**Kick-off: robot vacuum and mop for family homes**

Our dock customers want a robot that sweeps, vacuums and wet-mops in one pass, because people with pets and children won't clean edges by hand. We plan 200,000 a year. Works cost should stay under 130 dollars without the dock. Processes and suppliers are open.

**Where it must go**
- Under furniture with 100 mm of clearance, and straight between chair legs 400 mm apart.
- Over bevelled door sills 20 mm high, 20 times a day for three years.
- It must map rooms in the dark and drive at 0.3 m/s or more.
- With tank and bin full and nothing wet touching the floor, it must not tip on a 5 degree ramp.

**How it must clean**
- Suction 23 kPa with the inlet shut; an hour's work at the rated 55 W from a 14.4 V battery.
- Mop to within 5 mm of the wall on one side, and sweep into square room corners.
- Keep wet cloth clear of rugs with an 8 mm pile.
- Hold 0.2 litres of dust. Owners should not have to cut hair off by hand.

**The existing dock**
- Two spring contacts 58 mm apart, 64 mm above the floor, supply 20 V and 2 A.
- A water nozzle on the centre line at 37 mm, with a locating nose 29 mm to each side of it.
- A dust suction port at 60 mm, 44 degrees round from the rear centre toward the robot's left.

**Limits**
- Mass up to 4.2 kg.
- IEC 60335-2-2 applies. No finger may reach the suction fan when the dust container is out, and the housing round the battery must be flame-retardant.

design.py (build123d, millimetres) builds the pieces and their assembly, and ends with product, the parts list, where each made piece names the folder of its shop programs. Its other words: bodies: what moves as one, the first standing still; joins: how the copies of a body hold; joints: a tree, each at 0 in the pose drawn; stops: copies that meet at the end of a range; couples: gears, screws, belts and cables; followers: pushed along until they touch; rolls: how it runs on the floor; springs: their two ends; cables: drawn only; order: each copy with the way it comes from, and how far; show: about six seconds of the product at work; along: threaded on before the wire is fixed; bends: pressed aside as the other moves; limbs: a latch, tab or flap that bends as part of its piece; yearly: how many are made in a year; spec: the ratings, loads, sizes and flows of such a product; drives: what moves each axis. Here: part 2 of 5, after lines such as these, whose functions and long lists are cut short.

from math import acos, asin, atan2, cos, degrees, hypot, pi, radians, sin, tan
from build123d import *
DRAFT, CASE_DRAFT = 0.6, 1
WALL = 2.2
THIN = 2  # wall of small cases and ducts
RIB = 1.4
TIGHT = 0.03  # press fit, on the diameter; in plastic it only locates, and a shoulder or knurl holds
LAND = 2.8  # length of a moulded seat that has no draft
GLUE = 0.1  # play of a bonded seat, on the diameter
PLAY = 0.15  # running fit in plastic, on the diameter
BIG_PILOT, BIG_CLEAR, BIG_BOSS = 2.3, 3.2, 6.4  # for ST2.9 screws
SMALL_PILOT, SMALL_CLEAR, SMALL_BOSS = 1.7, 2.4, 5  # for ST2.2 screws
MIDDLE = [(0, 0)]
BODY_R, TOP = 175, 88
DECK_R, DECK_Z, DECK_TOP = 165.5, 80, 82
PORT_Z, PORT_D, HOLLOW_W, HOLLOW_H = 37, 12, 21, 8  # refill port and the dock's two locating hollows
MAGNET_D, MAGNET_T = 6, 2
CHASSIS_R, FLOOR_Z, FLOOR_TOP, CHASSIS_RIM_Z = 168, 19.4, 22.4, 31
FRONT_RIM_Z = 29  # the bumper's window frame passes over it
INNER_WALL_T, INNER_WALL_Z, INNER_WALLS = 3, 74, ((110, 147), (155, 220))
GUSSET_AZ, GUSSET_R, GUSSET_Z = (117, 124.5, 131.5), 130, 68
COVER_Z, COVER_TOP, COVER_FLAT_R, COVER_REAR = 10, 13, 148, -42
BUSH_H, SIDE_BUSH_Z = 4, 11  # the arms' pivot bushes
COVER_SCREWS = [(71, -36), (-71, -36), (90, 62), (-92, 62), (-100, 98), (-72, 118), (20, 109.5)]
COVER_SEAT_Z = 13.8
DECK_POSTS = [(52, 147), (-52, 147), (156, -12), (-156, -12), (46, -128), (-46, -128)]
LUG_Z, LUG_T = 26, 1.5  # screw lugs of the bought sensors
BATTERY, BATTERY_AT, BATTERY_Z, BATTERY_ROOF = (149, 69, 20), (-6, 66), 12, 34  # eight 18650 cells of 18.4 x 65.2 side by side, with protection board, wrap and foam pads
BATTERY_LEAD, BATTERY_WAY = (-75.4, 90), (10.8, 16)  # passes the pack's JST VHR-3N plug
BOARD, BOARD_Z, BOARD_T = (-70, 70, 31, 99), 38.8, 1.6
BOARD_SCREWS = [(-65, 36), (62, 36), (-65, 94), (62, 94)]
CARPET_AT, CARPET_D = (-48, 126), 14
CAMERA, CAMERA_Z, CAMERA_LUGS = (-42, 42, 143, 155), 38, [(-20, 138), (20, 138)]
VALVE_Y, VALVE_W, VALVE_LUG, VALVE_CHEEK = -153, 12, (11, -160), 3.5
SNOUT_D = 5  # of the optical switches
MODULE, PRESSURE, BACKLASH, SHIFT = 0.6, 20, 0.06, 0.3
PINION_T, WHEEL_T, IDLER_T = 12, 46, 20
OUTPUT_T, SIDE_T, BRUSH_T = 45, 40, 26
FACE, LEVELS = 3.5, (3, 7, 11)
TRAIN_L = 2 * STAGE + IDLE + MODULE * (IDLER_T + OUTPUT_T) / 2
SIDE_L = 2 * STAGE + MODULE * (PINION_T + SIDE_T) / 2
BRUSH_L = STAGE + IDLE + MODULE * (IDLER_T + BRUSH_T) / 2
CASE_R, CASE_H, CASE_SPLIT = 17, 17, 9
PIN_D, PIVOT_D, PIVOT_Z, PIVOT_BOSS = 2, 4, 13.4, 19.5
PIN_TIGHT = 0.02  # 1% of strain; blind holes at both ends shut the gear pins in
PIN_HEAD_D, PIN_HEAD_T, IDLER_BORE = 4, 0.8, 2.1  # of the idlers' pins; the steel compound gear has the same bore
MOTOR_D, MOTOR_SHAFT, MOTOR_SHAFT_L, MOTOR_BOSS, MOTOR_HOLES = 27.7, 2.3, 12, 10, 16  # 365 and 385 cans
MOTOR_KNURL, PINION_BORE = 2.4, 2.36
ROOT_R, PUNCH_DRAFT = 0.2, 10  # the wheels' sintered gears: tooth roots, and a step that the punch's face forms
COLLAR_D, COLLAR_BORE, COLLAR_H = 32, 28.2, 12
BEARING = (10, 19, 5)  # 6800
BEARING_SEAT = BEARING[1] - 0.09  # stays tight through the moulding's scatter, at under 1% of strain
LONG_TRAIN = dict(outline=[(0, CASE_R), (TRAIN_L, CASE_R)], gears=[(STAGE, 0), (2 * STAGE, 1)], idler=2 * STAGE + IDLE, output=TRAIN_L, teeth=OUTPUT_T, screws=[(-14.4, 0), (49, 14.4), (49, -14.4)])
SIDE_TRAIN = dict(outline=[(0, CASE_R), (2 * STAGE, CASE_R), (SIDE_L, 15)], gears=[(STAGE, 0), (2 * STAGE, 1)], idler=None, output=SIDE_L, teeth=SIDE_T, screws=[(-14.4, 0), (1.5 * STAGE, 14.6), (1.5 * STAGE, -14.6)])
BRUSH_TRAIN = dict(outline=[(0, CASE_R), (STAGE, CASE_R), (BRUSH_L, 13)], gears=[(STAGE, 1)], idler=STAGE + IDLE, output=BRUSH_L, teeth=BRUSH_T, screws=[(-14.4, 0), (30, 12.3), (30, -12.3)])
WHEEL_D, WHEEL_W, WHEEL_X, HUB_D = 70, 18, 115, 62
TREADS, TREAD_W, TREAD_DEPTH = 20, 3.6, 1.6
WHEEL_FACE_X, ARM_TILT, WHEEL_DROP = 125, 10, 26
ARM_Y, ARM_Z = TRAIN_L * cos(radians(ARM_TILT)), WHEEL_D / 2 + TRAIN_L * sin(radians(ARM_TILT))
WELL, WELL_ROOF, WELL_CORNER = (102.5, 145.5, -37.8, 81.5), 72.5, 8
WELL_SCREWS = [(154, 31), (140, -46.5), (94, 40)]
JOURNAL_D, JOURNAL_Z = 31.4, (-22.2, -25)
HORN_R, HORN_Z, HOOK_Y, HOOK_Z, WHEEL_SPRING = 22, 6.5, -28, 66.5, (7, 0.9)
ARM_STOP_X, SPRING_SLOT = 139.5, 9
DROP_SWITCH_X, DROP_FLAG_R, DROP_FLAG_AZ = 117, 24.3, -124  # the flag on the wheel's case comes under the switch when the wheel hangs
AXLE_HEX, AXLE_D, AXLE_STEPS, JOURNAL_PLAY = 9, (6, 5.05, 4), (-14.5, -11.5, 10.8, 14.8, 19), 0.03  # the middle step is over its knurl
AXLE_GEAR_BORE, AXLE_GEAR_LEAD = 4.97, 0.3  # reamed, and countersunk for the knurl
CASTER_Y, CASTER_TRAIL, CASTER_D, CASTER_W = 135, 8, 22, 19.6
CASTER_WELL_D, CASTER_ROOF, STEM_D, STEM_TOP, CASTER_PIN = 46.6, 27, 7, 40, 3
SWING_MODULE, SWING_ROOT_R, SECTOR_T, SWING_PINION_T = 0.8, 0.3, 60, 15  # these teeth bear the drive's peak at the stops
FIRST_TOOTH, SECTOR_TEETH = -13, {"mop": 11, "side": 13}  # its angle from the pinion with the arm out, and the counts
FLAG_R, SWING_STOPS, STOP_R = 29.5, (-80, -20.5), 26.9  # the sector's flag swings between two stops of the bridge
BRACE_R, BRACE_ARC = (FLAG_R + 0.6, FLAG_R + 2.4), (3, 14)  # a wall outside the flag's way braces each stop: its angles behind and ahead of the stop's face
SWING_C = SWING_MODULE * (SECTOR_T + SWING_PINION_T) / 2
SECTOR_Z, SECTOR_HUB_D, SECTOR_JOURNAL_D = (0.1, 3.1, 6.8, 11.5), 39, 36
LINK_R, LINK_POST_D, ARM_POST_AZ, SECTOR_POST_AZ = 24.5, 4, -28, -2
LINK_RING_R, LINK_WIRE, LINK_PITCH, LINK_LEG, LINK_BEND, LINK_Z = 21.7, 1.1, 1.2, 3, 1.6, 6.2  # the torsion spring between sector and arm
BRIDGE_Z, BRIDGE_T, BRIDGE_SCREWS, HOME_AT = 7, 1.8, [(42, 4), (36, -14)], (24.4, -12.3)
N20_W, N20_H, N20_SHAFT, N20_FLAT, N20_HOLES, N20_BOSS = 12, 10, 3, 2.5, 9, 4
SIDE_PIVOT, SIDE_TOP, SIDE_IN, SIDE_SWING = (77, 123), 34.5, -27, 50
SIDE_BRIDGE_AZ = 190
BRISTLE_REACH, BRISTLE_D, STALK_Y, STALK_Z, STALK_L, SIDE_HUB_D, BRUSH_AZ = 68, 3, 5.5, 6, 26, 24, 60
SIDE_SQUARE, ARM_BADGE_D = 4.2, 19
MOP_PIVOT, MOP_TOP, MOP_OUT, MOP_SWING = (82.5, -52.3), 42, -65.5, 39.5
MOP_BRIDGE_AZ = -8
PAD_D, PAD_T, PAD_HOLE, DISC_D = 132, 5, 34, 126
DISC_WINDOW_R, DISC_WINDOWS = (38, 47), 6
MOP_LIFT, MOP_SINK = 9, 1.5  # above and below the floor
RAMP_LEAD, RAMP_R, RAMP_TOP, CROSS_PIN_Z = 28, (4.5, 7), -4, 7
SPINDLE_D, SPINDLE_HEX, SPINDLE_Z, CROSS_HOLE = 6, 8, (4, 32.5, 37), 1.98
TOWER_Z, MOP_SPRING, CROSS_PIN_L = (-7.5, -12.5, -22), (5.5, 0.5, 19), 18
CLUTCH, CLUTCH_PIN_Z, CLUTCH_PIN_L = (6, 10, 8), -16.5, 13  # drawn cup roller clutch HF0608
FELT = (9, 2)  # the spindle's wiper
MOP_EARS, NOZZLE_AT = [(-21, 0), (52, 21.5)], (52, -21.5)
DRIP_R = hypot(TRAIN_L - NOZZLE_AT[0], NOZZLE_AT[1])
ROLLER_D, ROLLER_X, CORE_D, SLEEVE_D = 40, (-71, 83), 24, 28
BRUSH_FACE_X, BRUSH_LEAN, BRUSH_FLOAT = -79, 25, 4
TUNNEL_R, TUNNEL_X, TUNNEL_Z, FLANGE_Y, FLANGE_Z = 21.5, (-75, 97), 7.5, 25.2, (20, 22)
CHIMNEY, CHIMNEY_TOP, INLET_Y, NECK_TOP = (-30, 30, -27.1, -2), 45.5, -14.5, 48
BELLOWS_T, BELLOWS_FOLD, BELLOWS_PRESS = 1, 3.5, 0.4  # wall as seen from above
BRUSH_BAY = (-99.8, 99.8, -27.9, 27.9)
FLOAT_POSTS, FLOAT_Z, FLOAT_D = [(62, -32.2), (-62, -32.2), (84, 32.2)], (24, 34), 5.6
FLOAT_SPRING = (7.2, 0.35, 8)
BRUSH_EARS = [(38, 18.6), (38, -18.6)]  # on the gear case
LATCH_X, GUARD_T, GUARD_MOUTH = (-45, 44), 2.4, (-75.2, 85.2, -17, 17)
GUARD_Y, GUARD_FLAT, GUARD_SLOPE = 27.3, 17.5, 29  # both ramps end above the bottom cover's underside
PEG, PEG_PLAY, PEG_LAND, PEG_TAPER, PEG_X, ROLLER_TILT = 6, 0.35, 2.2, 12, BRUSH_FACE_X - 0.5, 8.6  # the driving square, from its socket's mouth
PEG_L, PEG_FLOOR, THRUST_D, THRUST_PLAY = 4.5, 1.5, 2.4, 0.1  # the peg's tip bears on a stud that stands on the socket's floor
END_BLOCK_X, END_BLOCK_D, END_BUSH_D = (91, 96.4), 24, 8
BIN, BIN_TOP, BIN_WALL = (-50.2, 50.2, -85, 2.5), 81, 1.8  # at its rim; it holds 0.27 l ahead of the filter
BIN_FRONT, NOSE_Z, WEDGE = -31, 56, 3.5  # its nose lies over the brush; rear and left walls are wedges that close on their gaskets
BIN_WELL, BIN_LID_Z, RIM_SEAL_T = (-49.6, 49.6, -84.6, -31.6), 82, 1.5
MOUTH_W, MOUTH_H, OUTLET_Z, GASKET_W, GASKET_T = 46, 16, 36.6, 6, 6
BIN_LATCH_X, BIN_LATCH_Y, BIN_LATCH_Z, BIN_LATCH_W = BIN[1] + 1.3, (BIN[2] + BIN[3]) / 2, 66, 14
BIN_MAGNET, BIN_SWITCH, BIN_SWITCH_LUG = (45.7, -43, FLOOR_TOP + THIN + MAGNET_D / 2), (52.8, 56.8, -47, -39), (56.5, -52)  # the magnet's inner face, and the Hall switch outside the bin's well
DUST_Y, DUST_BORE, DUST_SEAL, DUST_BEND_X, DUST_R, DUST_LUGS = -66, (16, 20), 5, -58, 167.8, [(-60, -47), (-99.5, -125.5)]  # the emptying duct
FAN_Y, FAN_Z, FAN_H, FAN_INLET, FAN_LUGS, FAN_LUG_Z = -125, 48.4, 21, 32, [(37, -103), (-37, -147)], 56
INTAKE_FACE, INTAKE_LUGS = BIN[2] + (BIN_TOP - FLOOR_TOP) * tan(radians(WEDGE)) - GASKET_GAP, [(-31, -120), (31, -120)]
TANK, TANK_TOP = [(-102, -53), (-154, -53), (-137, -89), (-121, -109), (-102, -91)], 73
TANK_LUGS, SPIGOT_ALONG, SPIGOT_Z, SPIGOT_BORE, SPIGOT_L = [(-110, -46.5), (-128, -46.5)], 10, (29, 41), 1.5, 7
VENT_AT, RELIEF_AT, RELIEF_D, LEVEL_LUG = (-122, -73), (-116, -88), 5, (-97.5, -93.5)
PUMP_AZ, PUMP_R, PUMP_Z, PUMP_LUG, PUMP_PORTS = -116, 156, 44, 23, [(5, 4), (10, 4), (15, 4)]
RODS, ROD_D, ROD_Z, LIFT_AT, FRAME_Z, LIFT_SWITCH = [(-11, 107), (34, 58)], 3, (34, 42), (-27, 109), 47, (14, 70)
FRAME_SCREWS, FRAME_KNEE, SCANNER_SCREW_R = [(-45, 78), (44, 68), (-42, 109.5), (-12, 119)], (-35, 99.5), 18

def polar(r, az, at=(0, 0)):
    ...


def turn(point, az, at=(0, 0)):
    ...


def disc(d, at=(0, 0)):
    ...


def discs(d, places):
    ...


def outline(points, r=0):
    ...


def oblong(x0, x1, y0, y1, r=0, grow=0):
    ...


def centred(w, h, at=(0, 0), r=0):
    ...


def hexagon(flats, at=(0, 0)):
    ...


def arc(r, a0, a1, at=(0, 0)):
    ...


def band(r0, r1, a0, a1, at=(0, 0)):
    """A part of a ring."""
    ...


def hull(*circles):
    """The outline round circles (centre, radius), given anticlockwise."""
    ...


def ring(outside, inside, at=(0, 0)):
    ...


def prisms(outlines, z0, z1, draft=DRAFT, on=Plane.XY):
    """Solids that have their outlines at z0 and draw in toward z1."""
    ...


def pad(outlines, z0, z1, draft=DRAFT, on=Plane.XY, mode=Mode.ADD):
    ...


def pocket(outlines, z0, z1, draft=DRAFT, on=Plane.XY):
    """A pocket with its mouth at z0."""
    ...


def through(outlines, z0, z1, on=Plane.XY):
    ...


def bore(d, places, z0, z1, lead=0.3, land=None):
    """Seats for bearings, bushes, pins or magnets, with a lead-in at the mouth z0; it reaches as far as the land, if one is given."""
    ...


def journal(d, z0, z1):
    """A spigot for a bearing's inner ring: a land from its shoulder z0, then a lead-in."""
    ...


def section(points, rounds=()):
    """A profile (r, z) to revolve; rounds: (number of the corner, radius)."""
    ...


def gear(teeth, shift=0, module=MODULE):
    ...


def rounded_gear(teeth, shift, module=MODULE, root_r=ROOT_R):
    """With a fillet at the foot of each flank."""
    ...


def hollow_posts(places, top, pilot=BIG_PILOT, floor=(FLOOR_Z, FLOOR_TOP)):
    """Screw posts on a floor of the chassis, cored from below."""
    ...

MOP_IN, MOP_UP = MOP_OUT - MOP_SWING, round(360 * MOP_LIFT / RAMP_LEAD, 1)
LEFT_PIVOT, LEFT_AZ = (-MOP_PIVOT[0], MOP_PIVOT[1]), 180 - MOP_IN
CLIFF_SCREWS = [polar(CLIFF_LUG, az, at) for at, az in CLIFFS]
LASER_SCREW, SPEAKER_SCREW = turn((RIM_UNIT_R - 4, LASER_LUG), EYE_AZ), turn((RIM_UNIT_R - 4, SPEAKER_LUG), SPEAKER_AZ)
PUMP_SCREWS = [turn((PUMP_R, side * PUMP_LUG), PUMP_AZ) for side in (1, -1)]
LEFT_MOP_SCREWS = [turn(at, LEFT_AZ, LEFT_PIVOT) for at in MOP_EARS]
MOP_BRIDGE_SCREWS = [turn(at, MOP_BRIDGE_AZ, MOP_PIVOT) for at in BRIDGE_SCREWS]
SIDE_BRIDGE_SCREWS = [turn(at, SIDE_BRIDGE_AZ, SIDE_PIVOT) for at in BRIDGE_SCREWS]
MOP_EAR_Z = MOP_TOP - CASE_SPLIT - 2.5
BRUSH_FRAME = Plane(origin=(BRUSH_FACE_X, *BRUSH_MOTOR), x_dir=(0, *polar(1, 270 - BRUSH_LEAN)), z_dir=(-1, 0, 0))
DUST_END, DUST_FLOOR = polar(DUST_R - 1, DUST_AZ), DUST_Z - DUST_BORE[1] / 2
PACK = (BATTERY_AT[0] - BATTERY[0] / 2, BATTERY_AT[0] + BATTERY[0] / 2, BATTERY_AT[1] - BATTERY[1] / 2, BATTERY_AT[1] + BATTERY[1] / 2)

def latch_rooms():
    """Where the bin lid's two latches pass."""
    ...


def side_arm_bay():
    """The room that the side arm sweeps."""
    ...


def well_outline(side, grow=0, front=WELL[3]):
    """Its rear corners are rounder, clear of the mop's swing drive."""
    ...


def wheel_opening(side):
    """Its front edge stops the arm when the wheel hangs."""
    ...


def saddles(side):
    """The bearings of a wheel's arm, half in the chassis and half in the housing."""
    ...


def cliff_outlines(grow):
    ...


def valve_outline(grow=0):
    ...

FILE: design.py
def make_chassis():
    """Thick ahead of the axle and thin behind it, so that the robot stays on its caster when the mops are lifted."""
    caster, pivots = (0, CASTER_Y), [MOP_PIVOT, LEFT_PIVOT]
    low_bosses = CLIFF_SCREWS + [LASER_SCREW, SPEAKER_SCREW, VALVE_LUG, LEVEL_LUG, BIN_SWITCH_LUG] + INTAKE_LUGS
    with BuildPart() as chassis:
        pad(disc(2 * CHASSIS_R), FLOOR_Z, FLOOR_TOP, 0)
        through((disc(2 * CHASSIS_R - 2 * WALL) & oblong(-BODY_R, BODY_R, -BODY_R, COVER_REAR - 2)) - discs(15, pivots), FLOOR_Z, FLOOR_TOP - THIN)
        pad(band(CHASSIS_R - WALL, CHASSIS_R, 63, 112), FLOOR_TOP, FRONT_RIM_Z)
        pad([band(CHASSIS_R - WALL, CHASSIS_R, *a) for a in ((220, 299), (-25, 25))], FLOOR_TOP, CHASSIS_RIM_Z)
        pad([band(CHASSIS_R - INNER_WALL_T, CHASSIS_R, *a) for a in ((-7, 2), *INNER_WALLS)], FLOOR_TOP, INNER_WALL_Z)  # these also close the gaps beside the bumper
        pad([oblong(GUSSET_R, CHASSIS_R - 1.5, -1.5, 1.5).moved(Rot(0, 0, az)) for az in GUSSET_AZ], FLOOR_TOP, GUSSET_Z)
        pad([oblong(*PACK, 3.5, 0.6 + WALL), oblong(*BRUSH_BAY, 4, THIN), disc(CASTER_WELL_D + 2 * WALL, caster) & oblong(-50, 50, 0, CASTER_Y + 8)], FLOOR_Z, COVER_TOP + 0.2)  # skirts down to the cover
        # battery bay, caster well and wheel wells
        pad(oblong(*PACK, 3.5, 0.6 + WALL), FLOOR_TOP, BATTERY_ROOF)
        pocket(oblong(*PACK, 1.5, 0.65), COVER_TOP, BATTERY_Z + BATTERY[2] + 0.1)
        pad(disc(CASTER_WELL_D + 2 * WALL, caster), FLOOR_TOP, CASTER_ROOF + WALL)
        pocket(disc(CASTER_WELL_D + 0.2, caster), COVER_TOP, CASTER_ROOF)
        pocket(oblong(*BRUSH_BAY, 2, 0.1), COVER_TOP, FLOOR_TOP)
        pad(disc(STEM_D + 4.4, caster), CASTER_ROOF + WALL, STEM_TOP)
        pocket(disc(STEM_D + 2 * PLAY, caster), CASTER_ROOF, STEM_TOP)
        pad([well_outline(side, WALL + 0.1) - well_outline(side) for side in (1, -1)], FLOOR_TOP, ARM_Z)
        add(saddles(1) + saddles(-1), mode=Mode.SUBTRACT)
        # bin well, open toward the brush and the blower, and the intake's sill
        pad(oblong(*BIN_WELL, 6, 3) - oblong(*BIN_WELL, 3.4, 0.4) - centred(2 * (CHIMNEY[1] + 3), 400), FLOOR_TOP, DECK_Z)
        pocket(oblong(-60, 60, BIN_FRONT - 5, 0), DECK_Z, NOSE_Z - 0.4)
        pocket(centred(12, DUST_BORE[0] + 2 * DUST_SEAL + 2.6, (BIN[0], DUST_Y)), DECK_Z, DUST_FLOOR - DUST_SEAL - 1)
        pocket(latch_rooms(), DECK_Z, BIN_LATCH_Z - 4)
        pad(oblong(-MOUTH_W / 2 + 0.2, MOUTH_W / 2 - 0.2, INTAKE_FACE - THIN - 0.2, INTAKE_FACE - 0.2), FLOOR_TOP, OUTLET_Z - MOUTH_H / 2)
        # the refill valve's seat takes the push of the dock's nozzle
        pad(oblong(-VALVE_W / 2 - WALL, VALVE_W / 2 + WALL, VALVE_Y - VALVE_CHEEK, VALVE_Y + WALL) - valve_outline(0.1), FLOOR_TOP, PORT_Z - 0.5)
        # screw posts and bosses
        hollow_posts(DECK_POSTS, DECK_Z)
        hollow_posts([(side * x, y) for x, y in WELL_SCREWS for side in (1, -1)], ARM_Z)
        hollow_posts(MOP_BRIDGE_SCREWS, MOP_TOP + BRIDGE_Z)
        hollow_posts(SIDE_BRIDGE_SCREWS, SIDE_TOP + BRIDGE_Z)
        hollow_posts([polar(SWING_C, MOP_BRIDGE_AZ, MOP_PIVOT)], MOP_TOP - 0.1, N20_SHAFT + 0.4)  # these two keep the swing pinions on their shafts
        hollow_posts([polar(SWING_C, SIDE_BRIDGE_AZ, SIDE_PIVOT)], SIDE_TOP - 0.1, N20_SHAFT + 0.4)
        hollow_posts(FAN_LUGS, FAN_LUG_Z)
        hollow_posts(PUMP_SCREWS, PUMP_Z)
        hollow_posts(TANK_LUGS, TANK_TOP - THIN)
        hollow_posts(DUST_LUGS, DUST_FLOOR - THIN)
        hollow_posts(FRAME_SCREWS[2:3], FRAME_Z)
        hollow_posts(FRAME_SCREWS[3:], FRAME_Z, floor=(CASTER_ROOF, CASTER_ROOF + WALL))
        pad(discs(SMALL_BOSS, low_bosses), FLOOR_TOP, LUG_Z)
        pad(discs(SMALL_BOSS, LEFT_MOP_SCREWS), FLOOR_TOP, MOP_EAR_Z)
        pad(discs(SMALL_BOSS, CAMERA_LUGS), CASTER_ROOF + WALL, CAMERA_Z)
        pad(discs(SMALL_BOSS + 0.6, BOARD_SCREWS), BATTERY_ROOF, BOARD_Z)
        pad(discs(BIG_BOSS, FRAME_SCREWS[:2]), BATTERY_ROOF, FRAME_Z)
        pad(discs(FLOAT_D + 2, FLOAT_POSTS), FLOOR_TOP, FLOAT_Z[0], 0)
        pad(discs(FLOAT_D, FLOAT_POSTS), FLOAT_Z[0], FLOAT_Z[1] + BRUSH_FLOAT)
        pad(discs(BIG_BOSS, COVER_SCREWS), FLOOR_Z, COVER_SEAT_Z + THIN)
        pad(discs(BIG_BOSS, COVER_SCREWS), FLOOR_TOP, FLOOR_TOP + 1.1, 0)
        pad(discs(12, pivots), FLOOR_Z, FLOOR_TOP - BUSH_H - 1.2, 0)
        pad(disc(CARPET_D + 3.4, CARPET_AT), FLOOR_TOP, FLOOR_TOP + 2, 0)
        through(discs(SMALL_PILOT, low_bosses + LEFT_MOP_SCREWS + CAMERA_LUGS), FLOOR_Z, CAMERA_Z)
        through(discs(BIG_PILOT, COVER_SCREWS + FLOAT_POSTS), COVER_Z, FRAME_Z)
        # blind, so that no screw can reach the cells
        pocket(discs(SMALL_PILOT + 0.1, BOARD_SCREWS), BOARD_Z, BOARD_Z - 5.5)
        pocket(discs(BIG_PILOT + 0.1, FRAME_SCREWS[:2]), FRAME_Z, FRAME_Z - 8.5)
        # openings in the floor
        spindle_way = band(TRAIN_L - 12.5, TRAIN_L + 12.5, MOP_IN, MOP_OUT, MOP_PIVOT) + discs(25, [polar(TRAIN_L, a, MOP_PIVOT) for a in (MOP_IN, MOP_OUT)])
        nozzle_r, nozzle_az = hypot(*NOZZLE_AT), -degrees(atan2(NOZZLE_AT[1], NOZZLE_AT[0]))
        spindle_way += band(nozzle_r - 3, nozzle_r + 3, MOP_IN, MOP_OUT + nozzle_az + 3, MOP_PIVOT)
        spindle_way += band(150, 180, -50, -26)
        through([spindle_way, disc(24, polar(TRAIN_L, LEFT_AZ, LEFT_PIVOT)), disc(6, turn(NOZZLE_AT, LEFT_AZ, LEFT_PIVOT)), side_arm_bay(), wheel_opening(1), wheel_opening(-1)], FLOOR_Z, FLOOR_TOP)
        through([disc(RELIEF_D + 4, RELIEF_AT), centred(N20_W + 1, 16, (LIFT_AT[0], LIFT_AT[1] + 4), 2), *cliff_outlines(0.2)], FLOOR_Z, FLOOR_TOP)
        through(centred(*BATTERY_WAY, BATTERY_LEAD, 1), BATTERY_ROOF, BATTERY_Z + BATTERY[2])
        bore(8 - TIGHT, pivots, FLOOR_TOP, FLOOR_TOP - BUSH_H, 0.15, LAND)
        bore(CARPET_D + GLUE, [CARPET_AT], FLOOR_TOP + 2, COVER_Z)
    return chassis.part


def cover_dish():
    """The room above a face that lies within the bottom cover's wall."""
    return Solid.revolve(section([(0, COVER_Z + 0.5), (COVER_FLAT_R, COVER_Z + 0.5), (CHASSIS_R - 1.5, FLOOR_Z - 0.8), (CHASSIS_R - 1.5, FLOOR_Z), (0, FLOOR_Z)]), 360, Axis.Z)


def pivot_tongue():
    return hull((SIDE_PIVOT, 8), (polar(22, 235, SIDE_PIVOT), 14))

def make_bottom_cover():
    lip_r, slope_t = CHASSIS_R - 1, 2.3
    corners = [(0, COVER_Z), (COVER_FLAT_R, COVER_Z), (lip_r, FLOOR_Z - 1.2), (lip_r, FLOOR_Z), (lip_r - slope_t, FLOOR_Z), (COVER_FLAT_R - 0.5, COVER_TOP), (0, COVER_TOP)]
    with BuildPart() as cover:
        revolve(section(corners), Axis.Z)
        add(prisms(oblong(-BODY_R, BODY_R, COVER_REAR - 2, COVER_REAR + THIN), COVER_Z, FLOOR_Z)[0] & cover_dish())  # rear wall, ahead of the mops
        pocket(oblong(-200, 200, -200, COVER_REAR), FLOOR_Z + 1, COVER_Z - 1)
        through([side_arm_bay(), oblong(*BRUSH_BAY, 2), wheel_opening(1), wheel_opening(-1), disc(CASTER_WELL_D, (0, CASTER_Y)), disc(CARPET_D + 1, CARPET_AT), *cliff_outlines(0.5)], COVER_Z - 1, FLOOR_Z + 1)
        pad(pivot_tongue(), COVER_Z, COVER_TOP, 0)  # carries the side arm's pivot
        through(oblong(*PACK, 1.5, 0.6), COVER_TOP, BATTERY_Z)
        pad(disc(12, SIDE_PIVOT), COVER_TOP, SIDE_BUSH_Z + BUSH_H, 0)
        bore(8 - TIGHT, [SIDE_PIVOT], SIDE_BUSH_Z + BUSH_H, SIDE_BUSH_Z, 0.15, LAND)
        pad(discs(10.4, COVER_SCREWS), COVER_TOP, COVER_SEAT_Z + THIN, 0)
        pocket(discs(6.8, COVER_SCREWS), COVER_Z, COVER_SEAT_Z, CASE_DRAFT)
        through(discs(BIG_CLEAR, COVER_SCREWS), COVER_Z, FLOOR_Z)
    return cover.part


# ======== Gears and gear cases
def toothed_wheel(teeth, shift, hub_d):
    """A gear's rim and web, from z = 0."""
    pad(gear(teeth, shift), 0, FACE, 0)
    inside = MODULE * teeth - 6
    if inside - hub_d > 3:
        for z, depth in ((0, 0.8), (FACE, -0.8)):
            through(ring(inside, hub_d), z, z + depth)


def make_motor_pinion(hole=PINION_BORE):
    with BuildPart() as pinion:
        pad(gear(PINION_T, SHIFT), 0, FACE + 0.4, 0)
        through(disc(hole), 0, FACE + 0.4)
    return pinion.part


def make_compound_gear():
    top = LEVELS[1] - LEVELS[0] + FACE
    with BuildPart() as wheel:
        toothed_wheel(WHEEL_T, -SHIFT, 9.6)
        pad(gear(PINION_T, SHIFT), FACE, top, 0)
        bore(PIN_D + 0.1, MIDDLE, top, 0)
    return wheel.part


def make_steel_compound_gear():
    """Its pinion drives the last stage of a wheel or a mop, which bears the torque on a sill or at the top of a lift. Its pores hold oil for the pin."""
    top = LEVELS[1] - LEVELS[0] + FACE
    with BuildPart() as wheel:
        pad(rounded_gear(WHEEL_T, -SHIFT), 0, FACE, 0)
        pad(rounded_gear(PINION_T, SHIFT), FACE, top, 0)
        bore(IDLER_BORE, MIDDLE, top, 0)
    return wheel.part


def idler_recess():
    return disc(PIN_HEAD_D + 0.6)


def make_idler():
    """Its pores hold oil for the pin."""
    with BuildPart() as idler:
        pad(gear(IDLER_T, -SHIFT), 0, FACE, 0)
        through(disc(IDLER_BORE), 0, FACE)
        through(idler_recess(), 0, PIN_HEAD_T + 0.1)
    return idler.part


def make_axle_gear(hole=AXLE_GEAR_BORE, lead=AXLE_GEAR_LEAD):
    """Its reamed bore takes the axle's knurl; an anvil backs the cover's boss while the axle is pressed in."""
    with BuildPart() as wheel:
        pad(rounded_gear(OUTPUT_T, SHIFT), 0, FACE, 0)
        pad(disc(8), FACE, FACE + 0.3, PUNCH_DRAFT)
        through(disc(hole), 0, FACE + 0.3)
        if lead:
            chamfer(wheel.faces().sort_by(Axis.Z)[0].inner_wires()[0].edges(), lead)
    return wheel.part


def case_outline(train, inset=0):
    circles = [((x, 0), r - inset) for x, r in train["outline"]]
    return hull(*circles, *circles[-2:0:-1])


def case_room(train):
    return case_outline(train, THIN) - discs(SMALL_BOSS, train["screws"])


def case_half(train):
    """The half of a gear case that carries the motor."""
    pad(case_outline(train), CASE_SPLIT, 0, CASE_DRAFT)
    pocket(case_room(train), CASE_SPLIT, THIN, CASE_DRAFT)
    for x, level in train["gears"]:
        pad(disc(SMALL_BOSS, (x, 0)), THIN, LEVELS[level] - 0.2, CASE_DRAFT)
        bore(PIN_D + 0.1, [(x, 0)], LEVELS[level] - 0.2, 0.9)
    pocket(discs(SMALL_PILOT + 0.05, train["screws"]), CASE_SPLIT, 3, CASE_DRAFT)
    through([disc(MOTOR_BOSS + 0.1)] + discs(2.8, [(0, MOTOR_HOLES / 2), (0, -MOTOR_HOLES / 2)]), 0, THIN)


def cover_half(train, pivot_end=None):
    """The other half, in which the gears' pins are pressed."""
    inside = CASE_H - THIN
    # each pin's place, the face of its boss, and the ends of its seat and of the boss outside
    pins = [(x, LEVELS[level + 1] + FACE + 0.2, CASE_H + 0.1, CASE_H + 1.2) for x, level in train["gears"]] + [(train["idler"], LEVELS[2] + FACE + 0.2, CASE_H + 2, CASE_H + 2)] * bool(train["idler"])
    pad(case_outline(train), CASE_SPLIT, CASE_H, CASE_DRAFT)
    pocket(case_room(train), CASE_SPLIT, inside, CASE_DRAFT)
    for x, z, seat, end in pins:
        pad(disc(SMALL_BOSS, (x, 0)), inside, z, CASE_DRAFT)
        pad(disc(SMALL_BOSS, (x, 0)), CASE_H, end, 0)
        bore(PIN_D - PIN_TIGHT, [(x, 0)], z, seat, 0.2)
    pocket(discs(SMALL_CLEAR + 0.2, train["screws"]), CASE_SPLIT, CASE_H, CASE_DRAFT)
    if pivot_end:
        pad(disc(8), inside, PIVOT_Z - 1, CASE_DRAFT)
        pad(disc(8), CASE_H, pivot_end, CASE_DRAFT)
        bore(PIVOT_D - TIGHT, MIDDLE, pivot_end, PIVOT_Z, 0.05, LAND)


def swing_collar():
    """An arm's upper journal, round its motor, and the post for the spring link."""
    pad(ring(COLLAR_D, COLLAR_BORE), 0, -COLLAR_H)
    pad(disc(LINK_POST_D, polar(LINK_R, -ARM_POST_AZ)), 0, -6)


# ======== Wheels and caster
def make_right_wheel_case():
    with BuildPart() as case:
        case_half(LONG_TRAIN)
        pad(ring(2 * CASE_R - 0.5, COLLAR_BORE), 0, JOURNAL_Z[0], CASE_DRAFT)
        pad(ring(JOURNAL_D, COLLAR_BORE + 0.8), *JOURNAL_Z, CASE_DRAFT)
        pad(disc(14.4, (TRAIN_L, 0)), THIN, AXLE_STEPS[2], CASE_DRAFT)
        bore(10 - TIGHT, [(TRAIN_L, 0)], AXLE_STEPS[2], AXLE_STEPS[2] - 7, 0.1, LAND)
        pocket(disc(10.3, (TRAIN_L, 0)), 0, AXLE_STEPS[2] - 7, 2)
        pad(hull(((0, -HORN_R), 2.8), ((-3, 1 - CASE_R), 5)) - disc(2 * CASE_R - 2), 2 * HORN_Z - CASE_SPLIT + 1, CASE_SPLIT - 1, 0)  # horn for the spring
        through(disc(2, (0, -HORN_R)), 0, CASE_SPLIT)
        flag = band(DROP_FLAG_R - WALL, DROP_FLAG_R, -7, 7) + oblong(CASE_R - 1.6, DROP_FLAG_R - 1, -1.1, 1.1)
        pad(flag.moved(Rot(0, 0, DROP_FLAG_AZ)), CASE_SPLIT, DROP_SWITCH_X - WHEEL_FACE_X - 4)
    return case.part


def make_left_wheel_case():
    with BuildPart() as case:
        add(mirror_of(make_right_wheel_case(), Plane.XZ))
    return case.part


def mirror_of(part, plane):
    return mirror(part, about=plane, mode=Mode.PRIVATE)


def make_wheel_case_cover():
    with BuildPart() as cover:
        cover_half(LONG_TRAIN, WELL[1] - WHEEL_FACE_X - 0.2)
        pad(disc(12, (TRAIN_L, 0)), CASE_H, AXLE_STEPS[4] + 1.2, CASE_DRAFT)
        bore(8 - TIGHT, [(TRAIN_L, 0)], CASE_H - THIN, AXLE_STEPS[4], 0.15, LAND)
        through(disc(AXLE_D[2] + 1, (TRAIN_L, 0)), AXLE_STEPS[4], AXLE_STEPS[4] + 0.25)
    return cover.part


def make_axle():
    with BuildPart() as axle:
        pad(hexagon(AXLE_HEX), *AXLE_STEPS[:2], 0)
        for d, z0, z1 in zip(AXLE_D, AXLE_STEPS[1:], AXLE_STEPS[2:]):
            pad(disc(d - JOURNAL_PLAY * (d != AXLE_D[1])), z0, z1, 0)
        chamfer(axle.edges().group_by(Axis.Z)[-1], 0.4)
    return axle.part


def make_wheel_hub():
    middle = WHEEL_X - WHEEL_FACE_X
    with BuildPart() as hub:
        for way in (1, -1):
            pad(disc(HUB_D), 0, way * WHEEL_W / 2)
            pocket(ring(HUB_D - 4.2, 10.4 if way > 0 else 14.2), way * WHEEL_W / 2, way * 1.1)
        pad([oblong(4.5, HUB_D / 2 - 1.5, -0.8, 0.8).moved(Rot(0, 0, 60 * k)) for k in range(6)], 1.1, WHEEL_W / 2 - 2)
        pad(disc(9), WHEEL_W / 2, -middle - 0.2, 0)
        pocket(hexagon(AXLE_HEX + 0.3), -WHEEL_W / 2, AXLE_STEPS[1] - middle)
        bore(AXLE_D[0] - 0.08, MIDDLE, AXLE_STEPS[1] - middle, -middle - 0.2, 0.15, LAND)
    return hub.part


def make_tyre():
    with BuildPart() as tyre:
        for way in (1, -1):
            pad(disc(WHEEL_D), 0, way * WHEEL_W / 2)
            pocket(disc(HUB_D), 0, way * WHEEL_W / 2)
            grooves = [oblong(WHEEL_D / 2 - TREAD_DEPTH, WHEEL_D, -TREAD_W / 2, TREAD_W / 2).moved(Rot(0, 0, 360 / TREADS * (k + 0.5 + way / 4))) for k in range(TREADS)]
            pocket(grooves, way * WHEEL_W / 2, way * 0.6)
    return tyre.part


def make_right_wheel_housing():
    roof, spring_x = WELL_ROOF + WALL, WHEEL_FACE_X + HORN_Z
    stop_z = WHEEL_D / 2 + CASE_R / cos(radians(ARM_TILT)) + 0.3
    with BuildPart() as housing:
        pad(well_outline(1, WALL), ARM_Z, roof)
        fillet(housing.edges().group_by(Axis.Z)[-1], 2.5)
        pad([hull((at, 4.2), ((min(max(at[0], WELL[0]), WELL[1] - 7 * (at[1] < WELL[2])), max(at[1], WELL[2])), 5.5)) for at in WELL_SCREWS], ARM_Z, ARM_Z + WALL, 0)
        pad(oblong(WELL[1] + 1, WELL[1] + 4.5, ARM_Y - 3.6, ARM_Y + 3.6), ARM_Z, ARM_Z + 3.8)  # shuts the pivot pin in
        pocket(well_outline(1, 0.15), ARM_Z, WELL_ROOF)
        pad(disc(6, (ARM_STOP_X, 0)), WELL_ROOF, stop_z)  # the robot's weight rests on the arm through this post
        pocket(disc(3, (ARM_STOP_X, 0)), roof, stop_z + THIN)
        # the spring is hooked from above, through a slot, on the horn and on a bar between two cheeks
        pad([oblong(spring_x + side * SPRING_SLOT / 2, spring_x + side * (SPRING_SLOT / 2 + THIN), WELL[2] - 1, HOOK_Y + 0.5) for side in (1, -1)], WELL_ROOF, HOOK_Z - 1.5)
        pad(centred(SPRING_SLOT + THIN, 3, (spring_x, HOOK_Y - 1.5)), HOOK_Z - 1.5, HOOK_Z + 1.5, 0)
        through([oblong(spring_x - SPRING_SLOT / 2, spring_x + SPRING_SLOT / 2, WELL[2] + 1, ARM_Y), disc(SNOUT_D + GLUE, (DROP_SWITCH_X, ARM_Y))], WELL_ROOF, roof)
        through(discs(BIG_CLEAR, WELL_SCREWS), ARM_Z, ARM_Z + WALL)
        add(saddles(1), mode=Mode.SUBTRACT)
    return housing.part


def wheel_housing_core(side):
    """What stands over the joint face in its mould; the other half reaches down into the post and onto the spring's bar."""
    room = prisms(well_outline(side, 0.6), ARM_Z, WELL_ROOF)[0]
    post = prisms(disc(4, (side * ARM_STOP_X, 0)), WELL_ROOF, WHEEL_D / 2 + CASE_R + 1, 0)
    bar = prisms(centred(SPRING_SLOT + THIN, 3, (side * (WHEEL_FACE_X + HORN_Z), HOOK_Y - 1.5)), HOOK_Z + 1.5, WELL_ROOF, -3)
    return [room.cut(*post, *bar).solid(), *saddles(side)]


def make_left_wheel_housing():
    with BuildPart() as housing:
        add(mirror_of(make_right_wheel_housing(), Plane.YZ))
    return housing.part


def caster_pin_hole(side):
    return prisms(disc(CASTER_PIN - TIGHT, (-CASTER_TRAIL, CASTER_D / 2)), side * (CASTER_W / 2 - 0.5), side * (CASTER_WELL_D / 2 + 1), 0, Plane.YZ)


def make_caster_fork():
    plate = CASTER_D + 2
    with BuildPart() as fork:
        pad(disc(CASTER_WELL_D - 3), plate, plate + WALL, 0)
        pad(disc(STEM_D + 5), plate + WALL, CASTER_ROOF, 0)
        pad(disc(STEM_D), CASTER_ROOF, STEM_TOP + 0.2)
        pocket(disc(3.4), plate, STEM_TOP - 6.5)
        through(disc(BIG_PILOT), plate, STEM_TOP + 1)
        pad([oblong(side * (CASTER_W / 2 + 0.1), side * (CASTER_W / 2 + 3), -CASTER_TRAIL - 6, -CASTER_TRAIL + 6, 1) for side in (1, -1)], plate, CASTER_D / 2 - 4.5)
        add(caster_pin_hole(1) + caster_pin_hole(-1), mode=Mode.SUBTRACT)
    return fork.part


def make_caster_roller():
    half, r = CASTER_W / 2, CASTER_D / 2
    with BuildPart() as roller:
        with BuildSketch(Plane.XZ):
            with BuildLine():
                ThreePointArc((r - 1.6, -half), (r, 0), (r - 1.6, half))
                Polyline((r - 1.6, half), (0, half), (0, -half), (r - 1.6, -half))
            make_face()
        revolve(axis=Axis.Z)
        for way in (1, -1):
            pocket(ring(CASTER_D - 6.4, 6.8), way * half, way, CASE_DRAFT)
            pocket(disc(CASTER_PIN + 3 * PLAY), way * half, 3 * way, CASE_DRAFT)
        through(disc(CASTER_PIN + PLAY), -half, half)
    return roller.part


# ======== Swing drives
def pinion_az(name):
    """Where the pinion stands, seen from the arm when that is out."""
    return {"mop": MOP_BRIDGE_AZ - MOP_OUT, "side": SIDE_BRIDGE_AZ - SIDE_IN - SIDE_SWING}[name]


def sector(name, give):
    """Its two stops let the arm give way through its whole swing. Its flag meets the bridge at both ends, and lies under the home switch when the arm is out."""
    first, count, pitch = pinion_az(name) + FIRST_TOOTH, SECTOR_TEETH[name], 360 / SECTOR_T
    flag = pinion_az(name) + SWING_STOPS[0] + give, pinion_az(name) + SWING_STOPS[1]
    low, top, shoulder, end = SECTOR_Z
    teeth = (rounded_gear(SECTOR_T, -SHIFT, SWING_MODULE, SWING_ROOT_R) & band(15, FLAG_R, -pitch / 2, (count - 0.5) * pitch)).moved(Rot(0, 0, first))
    half_post = degrees(LINK_POST_D / 2 / LINK_R)
    stops = [band(15, LINK_R + 2, ARM_POST_AZ + half_post, SECTOR_POST_AZ + half_post), band(15, LINK_R + 2, ARM_POST_AZ - give - half_post - 10, ARM_POST_AZ - give - half_post)]
    pad([teeth, *stops, band(15, FLAG_R, *flag), band(15, 22.5, flag[1], first)], low, top, 0)
    pad(disc(SECTOR_HUB_D), low, shoulder)
    pad(disc(SECTOR_JOURNAL_D), shoulder, end)
    pad(disc(LINK_POST_D - 0.2, polar(LINK_R, SECTOR_POST_AZ)), top, LINK_Z + 2.3)
    pocket(disc(COLLAR_D + 2 * PLAY), 0, end)


def make_mop_sector():
    with BuildPart() as wheel:
        sector("mop", MOP_SWING)
    return wheel.part


def make_side_sector():
    with BuildPart() as wheel:
        sector("side", SIDE_SWING)
    return wheel.part


def make_swing_pinion():
    with BuildPart() as pinion:
        pad(rounded_gear(SWING_PINION_T, SHIFT, SWING_MODULE, SWING_ROOT_R), 0.2, 3.8, 0)
        pad(disc(5.2), 3.8, BRIDGE_Z - 0.2, 0)
        through(disc(N20_SHAFT - TIGHT) - oblong(-2, 2, N20_FLAT - N20_SHAFT / 2, 2), 0, BRIDGE_Z)
    return pinion.part


def n20_holes(at, az):
    return [disc(N20_BOSS + 0.2, at)] + [disc(1.8, polar(side * N20_HOLES / 2, az, at)) for side in (1, -1)]


def swing_stop(az, width):
    """A post that reaches from its face at az over the angle width, with its brace."""
    behind, ahead = (a * width / abs(width) for a in BRACE_ARC)
    post, heel, brace = (band(*radii, *sorted((az, az + a))) for radii, a in (((STOP_R, FLAG_R), width), ((STOP_R, BRACE_R[1]), behind), (BRACE_R, -ahead)))
    return post + heel + brace


def make_swing_bridge():
    top, ring_d, edge = BRIDGE_Z + BRIDGE_T, SECTOR_JOURNAL_D + 5, -18.7
    plate = outline([(5, edge), (40.5, edge), (48, 9), (5, 19.5)], 4)
    roof = band(ring_d / 2 - 1, FLAG_R, SWING_STOPS[0] - 9, SWING_STOPS[0] + 30) + band(STOP_R, BRACE_R[1], SWING_STOPS[0] - BRACE_ARC[0], SWING_STOPS[0] + BRACE_ARC[1])
    with BuildPart() as bridge:
        pad([disc(2 * LINK_RING_R + 1), plate], BRIDGE_Z, top, 0)
        pad(roof, top, top + 2.7, 0)  # passes over the sector's post
        pad([swing_stop(SWING_STOPS[0], -8), swing_stop(SWING_STOPS[1], 6)], top, 0.6)
        pad([disc(ring_d), oblong(10, 29, edge, edge + RIB), outline([(10, 18.2), (37, 11.6), (37, 10.1), (10, 16.7)])], top, top + 2.7, CASE_DRAFT)
        pocket(disc(SECTOR_JOURNAL_D + 2 * PLAY), BRIDGE_Z, top + 2.7)
        through(n20_holes((SWING_C, 0), 90) + discs(BIG_CLEAR, BRIDGE_SCREWS) + [disc(SNOUT_D + GLUE, HOME_AT)], BRIDGE_Z, top)
    return bridge.part


def link_legs():
    """Where the spring link's two legs stand, two turns apart clockwise: each bears on the far side of a post."""
    beside = degrees((LINK_POST_D + LINK_WIRE) / 2 / LINK_R)
    return SECTOR_POST_AZ + beside - 0.25, ARM_POST_AZ - beside - 720


def link_foot():
    """The radius at which the legs begin."""
    return ((LINK_RING_R + LINK_BEND) ** 2 - LINK_BEND ** 2) ** 0.5


def link_lean():
    """The angle that a leg's bend takes up."""
    return degrees(atan2(LINK_BEND, link_foot()))


def link_drop():
    a0, a1 = link_legs()
    return LINK_PITCH * (a0 - a1 - 2 * link_lean()) / 360


def link_path():
    """A coil that winds down from the sector's leg to the arm's."""
    (a0, a1), foot = link_legs(), link_foot()
    turns = Edge.make_helix(LINK_PITCH, link_drop(), LINK_RING_R, (0, 0, 0), (0, 0, -1))
    turns = turns.moved(Rot(0, 0, a0 - link_lean() - degrees(atan2((turns @ 0).Y, (turns @ 0).X))))
    heels = [Edge.make_tangent_arc(turns @ end, (turns % end) * (2 * end - 1), (*polar(foot, a), (turns @ end).Z)) for end, a in ((0, a0), (1, a1))]
    return Wire([turns, *heels, *[Edge.make_line(heel @ 1, heel @ 1 + (heel % 1) * LINK_LEG) for heel in heels]])


def make_spring_link():
    path = link_path()
    with BuildPart() as spring:
        with BuildSketch(Plane(origin=path @ 0, z_dir=path % 0)):
            Circle(LINK_WIRE / 2)
        sweep(path=path)
    return spring.part


# ======== Side brush
def make_side_arm():
    with BuildPart() as arm:
        case_half(SIDE_TRAIN)
        fillet(arm.faces().sort_by(Axis.Z)[0].outer_wire().edges(), 0.8)
        swing_collar()
        through(ring(ARM_BADGE_D + 2, ARM_BADGE_D, (SIDE_L, 0)), 0, 0.5)  # the ring over the hub
    return arm.part


def make_side_arm_cover():
    with BuildPart() as cover:
        cover_half(SIDE_TRAIN, PIVOT_BOSS - 0.1)
        pad(disc(14, (SIDE_L, 0)), CASE_H, CASE_H + 4, CASE_DRAFT)
        bore(10 - TIGHT, [(SIDE_L, 0)], CASE_H - THIN, CASE_H + 4, 0.15, LAND)
    return cover.part


def make_side_gear():
    shoulder = CASE_H + 4.1 - LEVELS[2]
    with BuildPart() as wheel:
        toothed_wheel(SIDE_T, -SHIFT, 9)
        pad(disc(8.6), FACE, FACE + 0.4, 0)
        pad(disc(6 - 0.08), FACE, shoulder, 0)
        pad(centred(SIDE_SQUARE, SIDE_SQUARE, r=0.5), shoulder, shoulder + 4.6)
        pocket(disc(2.6), 0, shoulder - 2)
        through(disc(SMALL_PILOT), 0, shoulder + 5)
    return wheel.part


def tuft_holes():
    return prisms(discs(BRISTLE_D + 0.05, [(y, STALK_Z) for y in (STALK_Y, -STALK_Y)]), STALK_L + 1, STALK_L - 7, 0, Plane.YZ)


def make_side_brush():
    top, seat = SIDE_TOP - CASE_H - 2.3, SIDE_TOP - CASE_H - 8.7
    collar = seat + 4.55  # runs 0.15 under the bush and sets the gear's end play
    stalks, sockets = ([oblong(x, STALK_L, y - half, y + half) for y in (STALK_Y, -STALK_Y)] for x, half in ((8, 1.8), (STALK_L - 8, 2.5)))
    with BuildPart() as brush:
        pad(disc(SIDE_HUB_D), STALK_Z, top, 4)
        pad(disc(SIDE_HUB_D), STALK_Z, STALK_Z - 2, 30)
        for way in (1, -1):
            pad(stalks, STALK_Z, STALK_Z + way * 1.8, 2)
            pad(sockets, STALK_Z, STALK_Z + way * 2.4, 2)
        pocket(ring(SIDE_HUB_D - 6, 9), top, STALK_Z, 1)
        through(disc(10), top, collar)
        pocket(centred(SIDE_SQUARE + 0.1, SIDE_SQUARE + 0.1), collar, seat)
        through(disc(5.2), STALK_Z - 3, seat - 2)
        through(disc(SMALL_CLEAR), 0, top)
        add(tuft_holes(), mode=Mode.SUBTRACT)
    return brush.part


def make_bristle_tuft():
    with BuildPart() as tuft:
        with BuildLine():
            Line((STALK_L - 7, 0, STALK_Z), (STALK_L + 2, 0, STALK_Z))
            TangentArc((STALK_L + 2, 0, STALK_Z), (BRISTLE_REACH, -15, BRISTLE_D / 2), tangent=(1, 0, 0))
        with BuildSketch(Plane.YZ.offset(STALK_L - 7)):
            with Locations((0, STALK_Z)):
                Circle(BRISTLE_D / 2)
        sweep()
    return tuft.part


# ======== Mops
def make_mop_case():
    """Its tower holds the upper bearing and, above that, the one-way clutch.."""
    axis, (seat, shoulder, clutch) = (TRAIN_L, 0), TOWER_Z
    with BuildPart() as case:
        case_half(LONG_TRAIN)
        swing_collar()
        pad(disc(BEARING[1] + 4.8, axis), 0, shoulder - 1 - THIN, CASE_DRAFT)
        pad(disc(CLUTCH[1] + 5, axis), shoulder - 1 - THIN, clutch - CLUTCH[2] - 1.8, CASE_DRAFT)
        pocket(disc(BEARING[1] + 0.6, axis), THIN, seat, CASE_DRAFT)
        bore(BEARING_SEAT, [axis], seat, shoulder, 0.1, LAND)
        through(disc(BEARING[1] - 2, axis), shoulder, shoulder - 1)
        pocket(disc(CLUTCH[1] + 1, axis), shoulder - 1, clutch, CASE_DRAFT)
        bore(CLUTCH[1] - 0.08, [axis], clutch, clutch - CLUTCH[2], 0.14, LAND)
    return case.part


def make_right_mop_cover():
    axis, seat = (TRAIN_L, 0), CASE_H - THIN + BEARING[2]
    ears = [hull((at, 3.4), ((min(max(at[0], -CASE_R + 2), TRAIN_L), at[1] * 0.7), 5)) - case_outline(LONG_TRAIN, 1) for at in [*MOP_EARS, NOZZLE_AT]]
    with BuildPart() as cover:
        cover_half(LONG_TRAIN, PIVOT_BOSS)
        pad(ears, CASE_SPLIT, CASE_SPLIT + 2.5, 0)
        pad(disc(4.2, NOZZLE_AT), CASE_SPLIT + 2.5, seat + 2.5, CASE_DRAFT)
        pad(disc(3.2, NOZZLE_AT), CASE_SPLIT, CASE_SPLIT - 6, 2)  # spigot for the water hose
        pocket(disc(1.8, NOZZLE_AT), seat + 2.5, CASE_SPLIT - 6, CASE_DRAFT)
        through(discs(SMALL_CLEAR, MOP_EARS), CASE_SPLIT, CASE_H)
        pad(disc(BEARING[1] + 4, axis), CASE_H, seat + 2.3)
        pad(disc(12, axis), seat + 2.3, seat + 3.2, 0)
        bore(BEARING_SEAT, [axis], CASE_H - THIN, seat, land=LAND)
        through(disc(BEARING[1] - 3, axis), seat, seat + 0.3)
        through(disc(FELT[0], axis), seat, seat + 0.2 + FELT[1])
        through(disc(SPINDLE_D + 1, axis), seat, seat + 4)
    return cover.part


def make_left_mop_cover():
    with BuildPart() as cover:
        add(mirror_of(make_right_mop_cover(), Plane.XZ))
    return cover.part


def make_left_lift_gear():
    """The mop's output gear."""
    lift_turn, sink_turn, beside = 360 * MOP_LIFT / RAMP_LEAD, 360 * MOP_SINK / RAMP_LEAD, degrees(asin(PIN_D / 2 / RAMP_R[1]))
    under_pin = PIN_D / 2 * hypot(1, RAMP_LEAD / (2 * pi * RAMP_R[0]))
    foot, middle = CROSS_PIN_Z + MOP_SINK + under_pin + RAMP_LEAD * beside / 360, sum(RAMP_R) / 2
    with BuildPart() as wheel:
        toothed_wheel(OUTPUT_T, SHIFT, 2 * RAMP_R[1] + 4.4)
        pad(ring(2 * RAMP_R[1], 2 * RAMP_R[0]), 0, RAMP_TOP - LEVELS[2], DRAFT)
        pad(disc(BEARING[0] + 2.4), FACE, FACE + 0.5, 0)
        journal(BEARING[0] + TIGHT, FACE + 0.5, FACE + 0.3 + BEARING[2])
        bore(SPINDLE_D + PLAY, MIDDLE, FACE + 0.3 + BEARING[2], 0, 0.15, LAND)
        way = Edge.make_helix(RAMP_LEAD, RAMP_LEAD * (lift_turn + sink_turn + 2 * beside) / 360, middle, (0, 0, 0), (0, 0, -1))
        start = degrees(atan2((way @ 0).Y, (way @ 0).X))
        cut = Solid.sweep(section([(RAMP_R[0] - 1, 0), (RAMP_R[1] + 1, 0), (RAMP_R[1] + 1, -16), (RAMP_R[0] - 1, -16)]).moved(Rot(0, 0, start)), way, is_frenet=True)
        add([cut.moved(Location((0, 0, foot - LEVELS[2]), (0, 0, a + sink_turn + beside - start))) for a in (0, 180)], mode=Mode.SUBTRACT)
        for az, z in ((sink_turn, CROSS_PIN_Z + MOP_SINK), (-lift_turn, CROSS_PIN_Z - MOP_LIFT)):
            pocket(centred(2 * RAMP_R[1] + 2, PIN_D + 0.35).moved(Rot(0, 0, az)), RAMP_TOP - 1 - LEVELS[2], z + PIN_D / 2 - LEVELS[2])
    return wheel.part


def make_right_lift_gear():
    with BuildPart() as wheel:
        add(mirror_of(make_left_lift_gear(), Plane.XZ))
    return wheel.part

def make_lift_cap():
    """Its slots turn it with the cross pin. It holds the spring, runs in the upper bearing and carries the clutch's pin.."""
    (seat, shoulder, clutch), spring_end, foot = TOWER_Z, SPINDLE_Z[0] - MOP_SPRING[2], LEVELS[2] - 0.1
    with BuildPart() as cap:
        pad(disc(2 * RAMP_R[1] + 3.8), foot, seat + 0.5)
        pad(disc(BEARING[0] + 2.4), seat + 0.5, seat, 0)
        journal(BEARING[0] + TIGHT, seat, shoulder)
        pad(disc(BEARING[0] - 0.4), shoulder, clutch + 0.5)
        pocket(disc(2 * RAMP_R[1] + PLAY), foot, seat + 2.3)
        pocket(centred(CROSS_PIN_L + 2, PIN_D + 0.4), foot, CROSS_PIN_Z - MOP_LIFT - PIN_D)
        pocket(disc(SPINDLE_D + 0.5), seat + 2.3, spring_end)
        bore(CLUTCH[0] - 0.08, MIDDLE, clutch + 0.5, CLUTCH_PIN_Z, 0.06, LAND)
    return cap.part


def make_spindle():
    with BuildPart() as spindle:
        pad(disc(SPINDLE_D), *SPINDLE_Z[:2], 0)
        chamfer(spindle.edges().group_by(Axis.Z)[0], 0.4)
        pad(hexagon(SPINDLE_HEX), *SPINDLE_Z[1:], 0)
        through(disc(CROSS_HOLE, (0, CROSS_PIN_Z)), -SPINDLE_D, SPINDLE_D, Plane.YZ)
    return spindle.part


def make_mop_disc():
    top, socket = PAD_T + THIN, MOP_TOP - SPINDLE_Z[2]
    with BuildPart() as plate:
        pad(disc(DISC_D), PAD_T, top + 0.4, 0)
        fillet(plate.edges().group_by(Axis.Z)[-1], 1.2)
        through(disc(DISC_D - 7), top + 0.4, top)
        pad([ring(2 * DRIP_R + 9, 2 * DRIP_R + 9 - 2 * RIB), ring(2 * DRIP_R - 6, 2 * DRIP_R - 6 - 2 * RIB)], top, top + 2, 0)  # collects the water
        pad(disc(SPINDLE_HEX + 5), top, MOP_TOP - SPINDLE_Z[1], 0)
        pad([disc(MAGNET_D + 4), ring(PAD_HOLE - 0.6, PAD_HOLE - 0.6 - 2 * RIB)], PAD_T, socket - MAGNET_T - 1, 0)
        pocket(hexagon(SPINDLE_HEX + 0.2), MOP_TOP - SPINDLE_Z[1], socket)
        bore(MAGNET_D + GLUE, MIDDLE, socket, socket - MAGNET_T)
        pitch = 360 / DISC_WINDOWS
        windows = [band(*DISC_WINDOW_R, k * pitch + a0, k * pitch + a1) for k in range(DISC_WINDOWS) for a0, a1 in ((2, 33), (41, 54))]
        through([w.fillet_2d(1.2, w.vertices()) for w in windows] + [disc(3, polar(DRIP_R, 30 * k)) for k in range(12)], PAD_T, top)
    return plate.part


def make_mop_pad():
    with BuildPart() as cloth:
        pad(ring(PAD_D, PAD_HOLE), 0, PAD_T, 0)
    return cloth.part


# ======== Main brush
def on_brush_case(at):
    """A point of the brush's gear case as (y, z)."""
    return tuple(BRUSH_FRAME.from_local_coords(at))[1:]


def make_brush_case():
    axis = (BRUSH_L, 0)
    with BuildPart() as case:
        case_half(BRUSH_TRAIN)
        pad([disc(SMALL_BOSS + 0.6, (x, y)) + oblong(x - 1, x + 1, y * 0.66, y) for x, y in BRUSH_EARS], CASE_SPLIT, 0, CASE_DRAFT)
        pad((disc(BEARING[1] + 3.4, axis) + oblong(BRUSH_L - 3, 60, -20, 20)) & case_outline(BRUSH_TRAIN, 1), THIN, 1 + BEARING[2], CASE_DRAFT)
        bore(BEARING_SEAT, [axis], 1 + BEARING[2], 1, 0.2, LAND)
        through(disc(BEARING[1] - 3, axis), 0, THIN)
        pocket(discs(SMALL_CLEAR + 0.2, BRUSH_EARS), CASE_SPLIT, 0, CASE_DRAFT)
    return case.part


def make_brush_case_cover():
    with BuildPart() as cover:
        cover_half(BRUSH_TRAIN)
        through(disc(4 + PLAY, (BRUSH_L, 0)), CASE_SPLIT, CASE_H)
    return cover.part


def make_brush_gear():
    """The stud in its socket takes the cam's thrust, so that the roller stays and the blade makes the whole stroke."""
    shoulder = 1 + BEARING[2] - LEVELS[2]
    mouth = shoulder - BEARING[2] - 0.5
    with BuildPart() as wheel:
        pad(gear(BRUSH_T, SHIFT), 0, FACE, 0)
        pad(disc(BEARING[0] + 2), 0, shoulder)
        pad(disc(BEARING[0] + TIGHT), shoulder, mouth, 0)
        pad(disc(7), FACE, FACE + 0.3, 0)
        pad(disc(4), FACE, CASE_H - LEVELS[2], 0)
        pocket(centred(PEG + PEG_PLAY, PEG + PEG_PLAY, r=0.8), mouth, PEG_FLOOR)
        pad(disc(THRUST_D), PEG_FLOOR, mouth + PEG_L + THRUST_PLAY)
        fillet(wheel.edges(Select.LAST).group_by(Axis.Z)[0], 1)
    return wheel.part


def brush_housing_core():
    """What the side core forms: the gear case's seat with its holes."""
    holes = prisms([disc(SMALL_PILOT, on_brush_case(at)) for at in BRUSH_EARS], BRUSH_FACE_X - 1, TUNNEL_X[0] + 0.5, 0, Plane.YZ)
    seat = prisms(oblong(-FLANGE_Y, FLANGE_Y, 0, ROLLER_D + 5), BRUSH_FACE_X, BRUSH_FACE_X - 2, 0, Plane.YZ)[0]
    return [seat.fuse(*holes)]


def guard_line(z, y=GUARD_Y):
    """Across the guard: flat at z between its two ramps, as (y, z) from the rear."""
    end = z + (y - GUARD_FLAT) * tan(radians(GUARD_SLOPE))
    return [(-y, end), (-GUARD_FLAT, z), (GUARD_FLAT, z), (y, end)]


def under_guard(z):
    """What lies below that line."""
    reach = GUARD_Y + 1
    return prisms(outline([*guard_line(z, reach), (reach, 0), (-reach, 0)]), BRUSH_FACE_X - 4, TUNNEL_X[1] + 4, 0, Plane.YZ)


def inlet_outline(grow=0):
    return centred(MOUTH_W + 2 * grow, MOUTH_H + 2 * grow, (0, INLET_Y), 2 + grow)


def make_brush_housing():
    axis_z, (x0, x1), cheek = ROLLER_D / 2, TUNNEL_X, TUNNEL_R + THIN + 0.5

    def tunnel(r, z):
        foot = r + (axis_z - z) * tan(radians(1))
        return Face(Wire([arc(r, 1, 179, (0, axis_z)), *Wire.make_polygon([polar(r, 179, (0, axis_z)), (-foot, z), (foot, z), polar(r, 1, (0, axis_z))], close=False).edges()]))

    def between(face, a, b):
        return prisms(face, a - 2, b + 2, 0, Plane.YZ)[0] & prisms(oblong(a, b, -50, 50), TUNNEL_Z, TOP)[0]

    with BuildPart() as housing:
        add(between(tunnel(TUNNEL_R + THIN, TUNNEL_Z), BRUSH_FACE_X - 1, x1 + THIN))
        pad([oblong(x - 9, x + 9, -FLANGE_Y, FLANGE_Y) for x in LATCH_X], *FLANGE_Z, 0)  # the guard's latches catch over these
        pad([oblong(x - 9, x + 9, -cheek, cheek) for x in LATCH_X], FLANGE_Z[0], TUNNEL_Z)
        pad([oblong(x - 5.5, x + 5.5, 0, cheek * y / abs(y)) for x, y in FLOAT_POSTS], FLOAT_Z[0], TUNNEL_Z)
        pad(oblong(*CHIMNEY, 4), TUNNEL_Z, CHIMNEY_TOP)
        pad(inlet_outline(RIB), CHIMNEY_TOP, NECK_TOP, 0)  # for the bellows
        pad([hull((at, 5.4), ((at[0], at[1] * 0.66), 5.4)) for at in FLOAT_POSTS], FLOAT_Z[0], FLOAT_Z[0] + THIN, 0)
        pad(discs(FLOAT_D + 4.8, FLOAT_POSTS), FLOAT_Z[0], FLOAT_Z[1])
        pocket(discs(FLOAT_SPRING[0] + 0.5, FLOAT_POSTS), FLOAT_Z[1], FLOAT_Z[1] + BRUSH_FLOAT - FLOAT_SPRING[2])
        pocket(discs(FLOAT_D + 0.4, FLOAT_POSTS), *FLOAT_Z)
        add(between(tunnel(TUNNEL_R, TUNNEL_Z), x0, x1), mode=Mode.SUBTRACT)
        pocket(oblong(*CHIMNEY, 2, -THIN), TUNNEL_Z, CHIMNEY_TOP - THIN)
        pocket(inlet_outline(), CHIMNEY_TOP - THIN, NECK_TOP)
        # ribs on the end wall seat the end block
        half, roof, x = END_BLOCK_D / 2, axis_z + TUNNEL_R + 1, END_BLOCK_X[0] + 1
        ribs = prisms([oblong(x, x1 + 1, way * (half - 0.05), way * (half + 2)) for way in (1, -1)], roof, TUNNEL_Z) + prisms(oblong(x, x1 + 1, -1, 1), roof, axis_z + half + 0.2)
        add([rib & between(tunnel(TUNNEL_R + 1, TUNNEL_Z), x0, x1 + THIN) for rib in ribs])
        pocket(oblong(BRUSH_FACE_X - 1, x0 + 1, -4.8, 4.8), TUNNEL_Z, axis_z + 4.8)  # for the peg
        add(brush_housing_core() + under_guard(TUNNEL_Z), mode=Mode.SUBTRACT)
    return housing.part


def bellows_solids(wall):
    """Its collar and the two slopes of its fold, so far outside its bore."""
    top, grow = NOSE_Z + BELLOWS_PRESS, RIB + GLUE / 2 + wall
    waist = (NECK_TOP + top) / 2
    slope = degrees(atan2(BELLOWS_FOLD, top - waist))
    return prisms(inlet_outline(grow), CHIMNEY_TOP, NECK_TOP, 0) + [prisms(inlet_outline(grow + BELLOWS_FOLD), waist, end, slope)[0] for end in (NECK_TOP, top)]


def make_bellows():
    """Seals the floating chimney to the bin's nose, which comes down on it."""
    with BuildPart() as bellows:
        add(bellows_solids(BELLOWS_T))
        add(bellows_solids(0), mode=Mode.SUBTRACT)
    return bellows.part
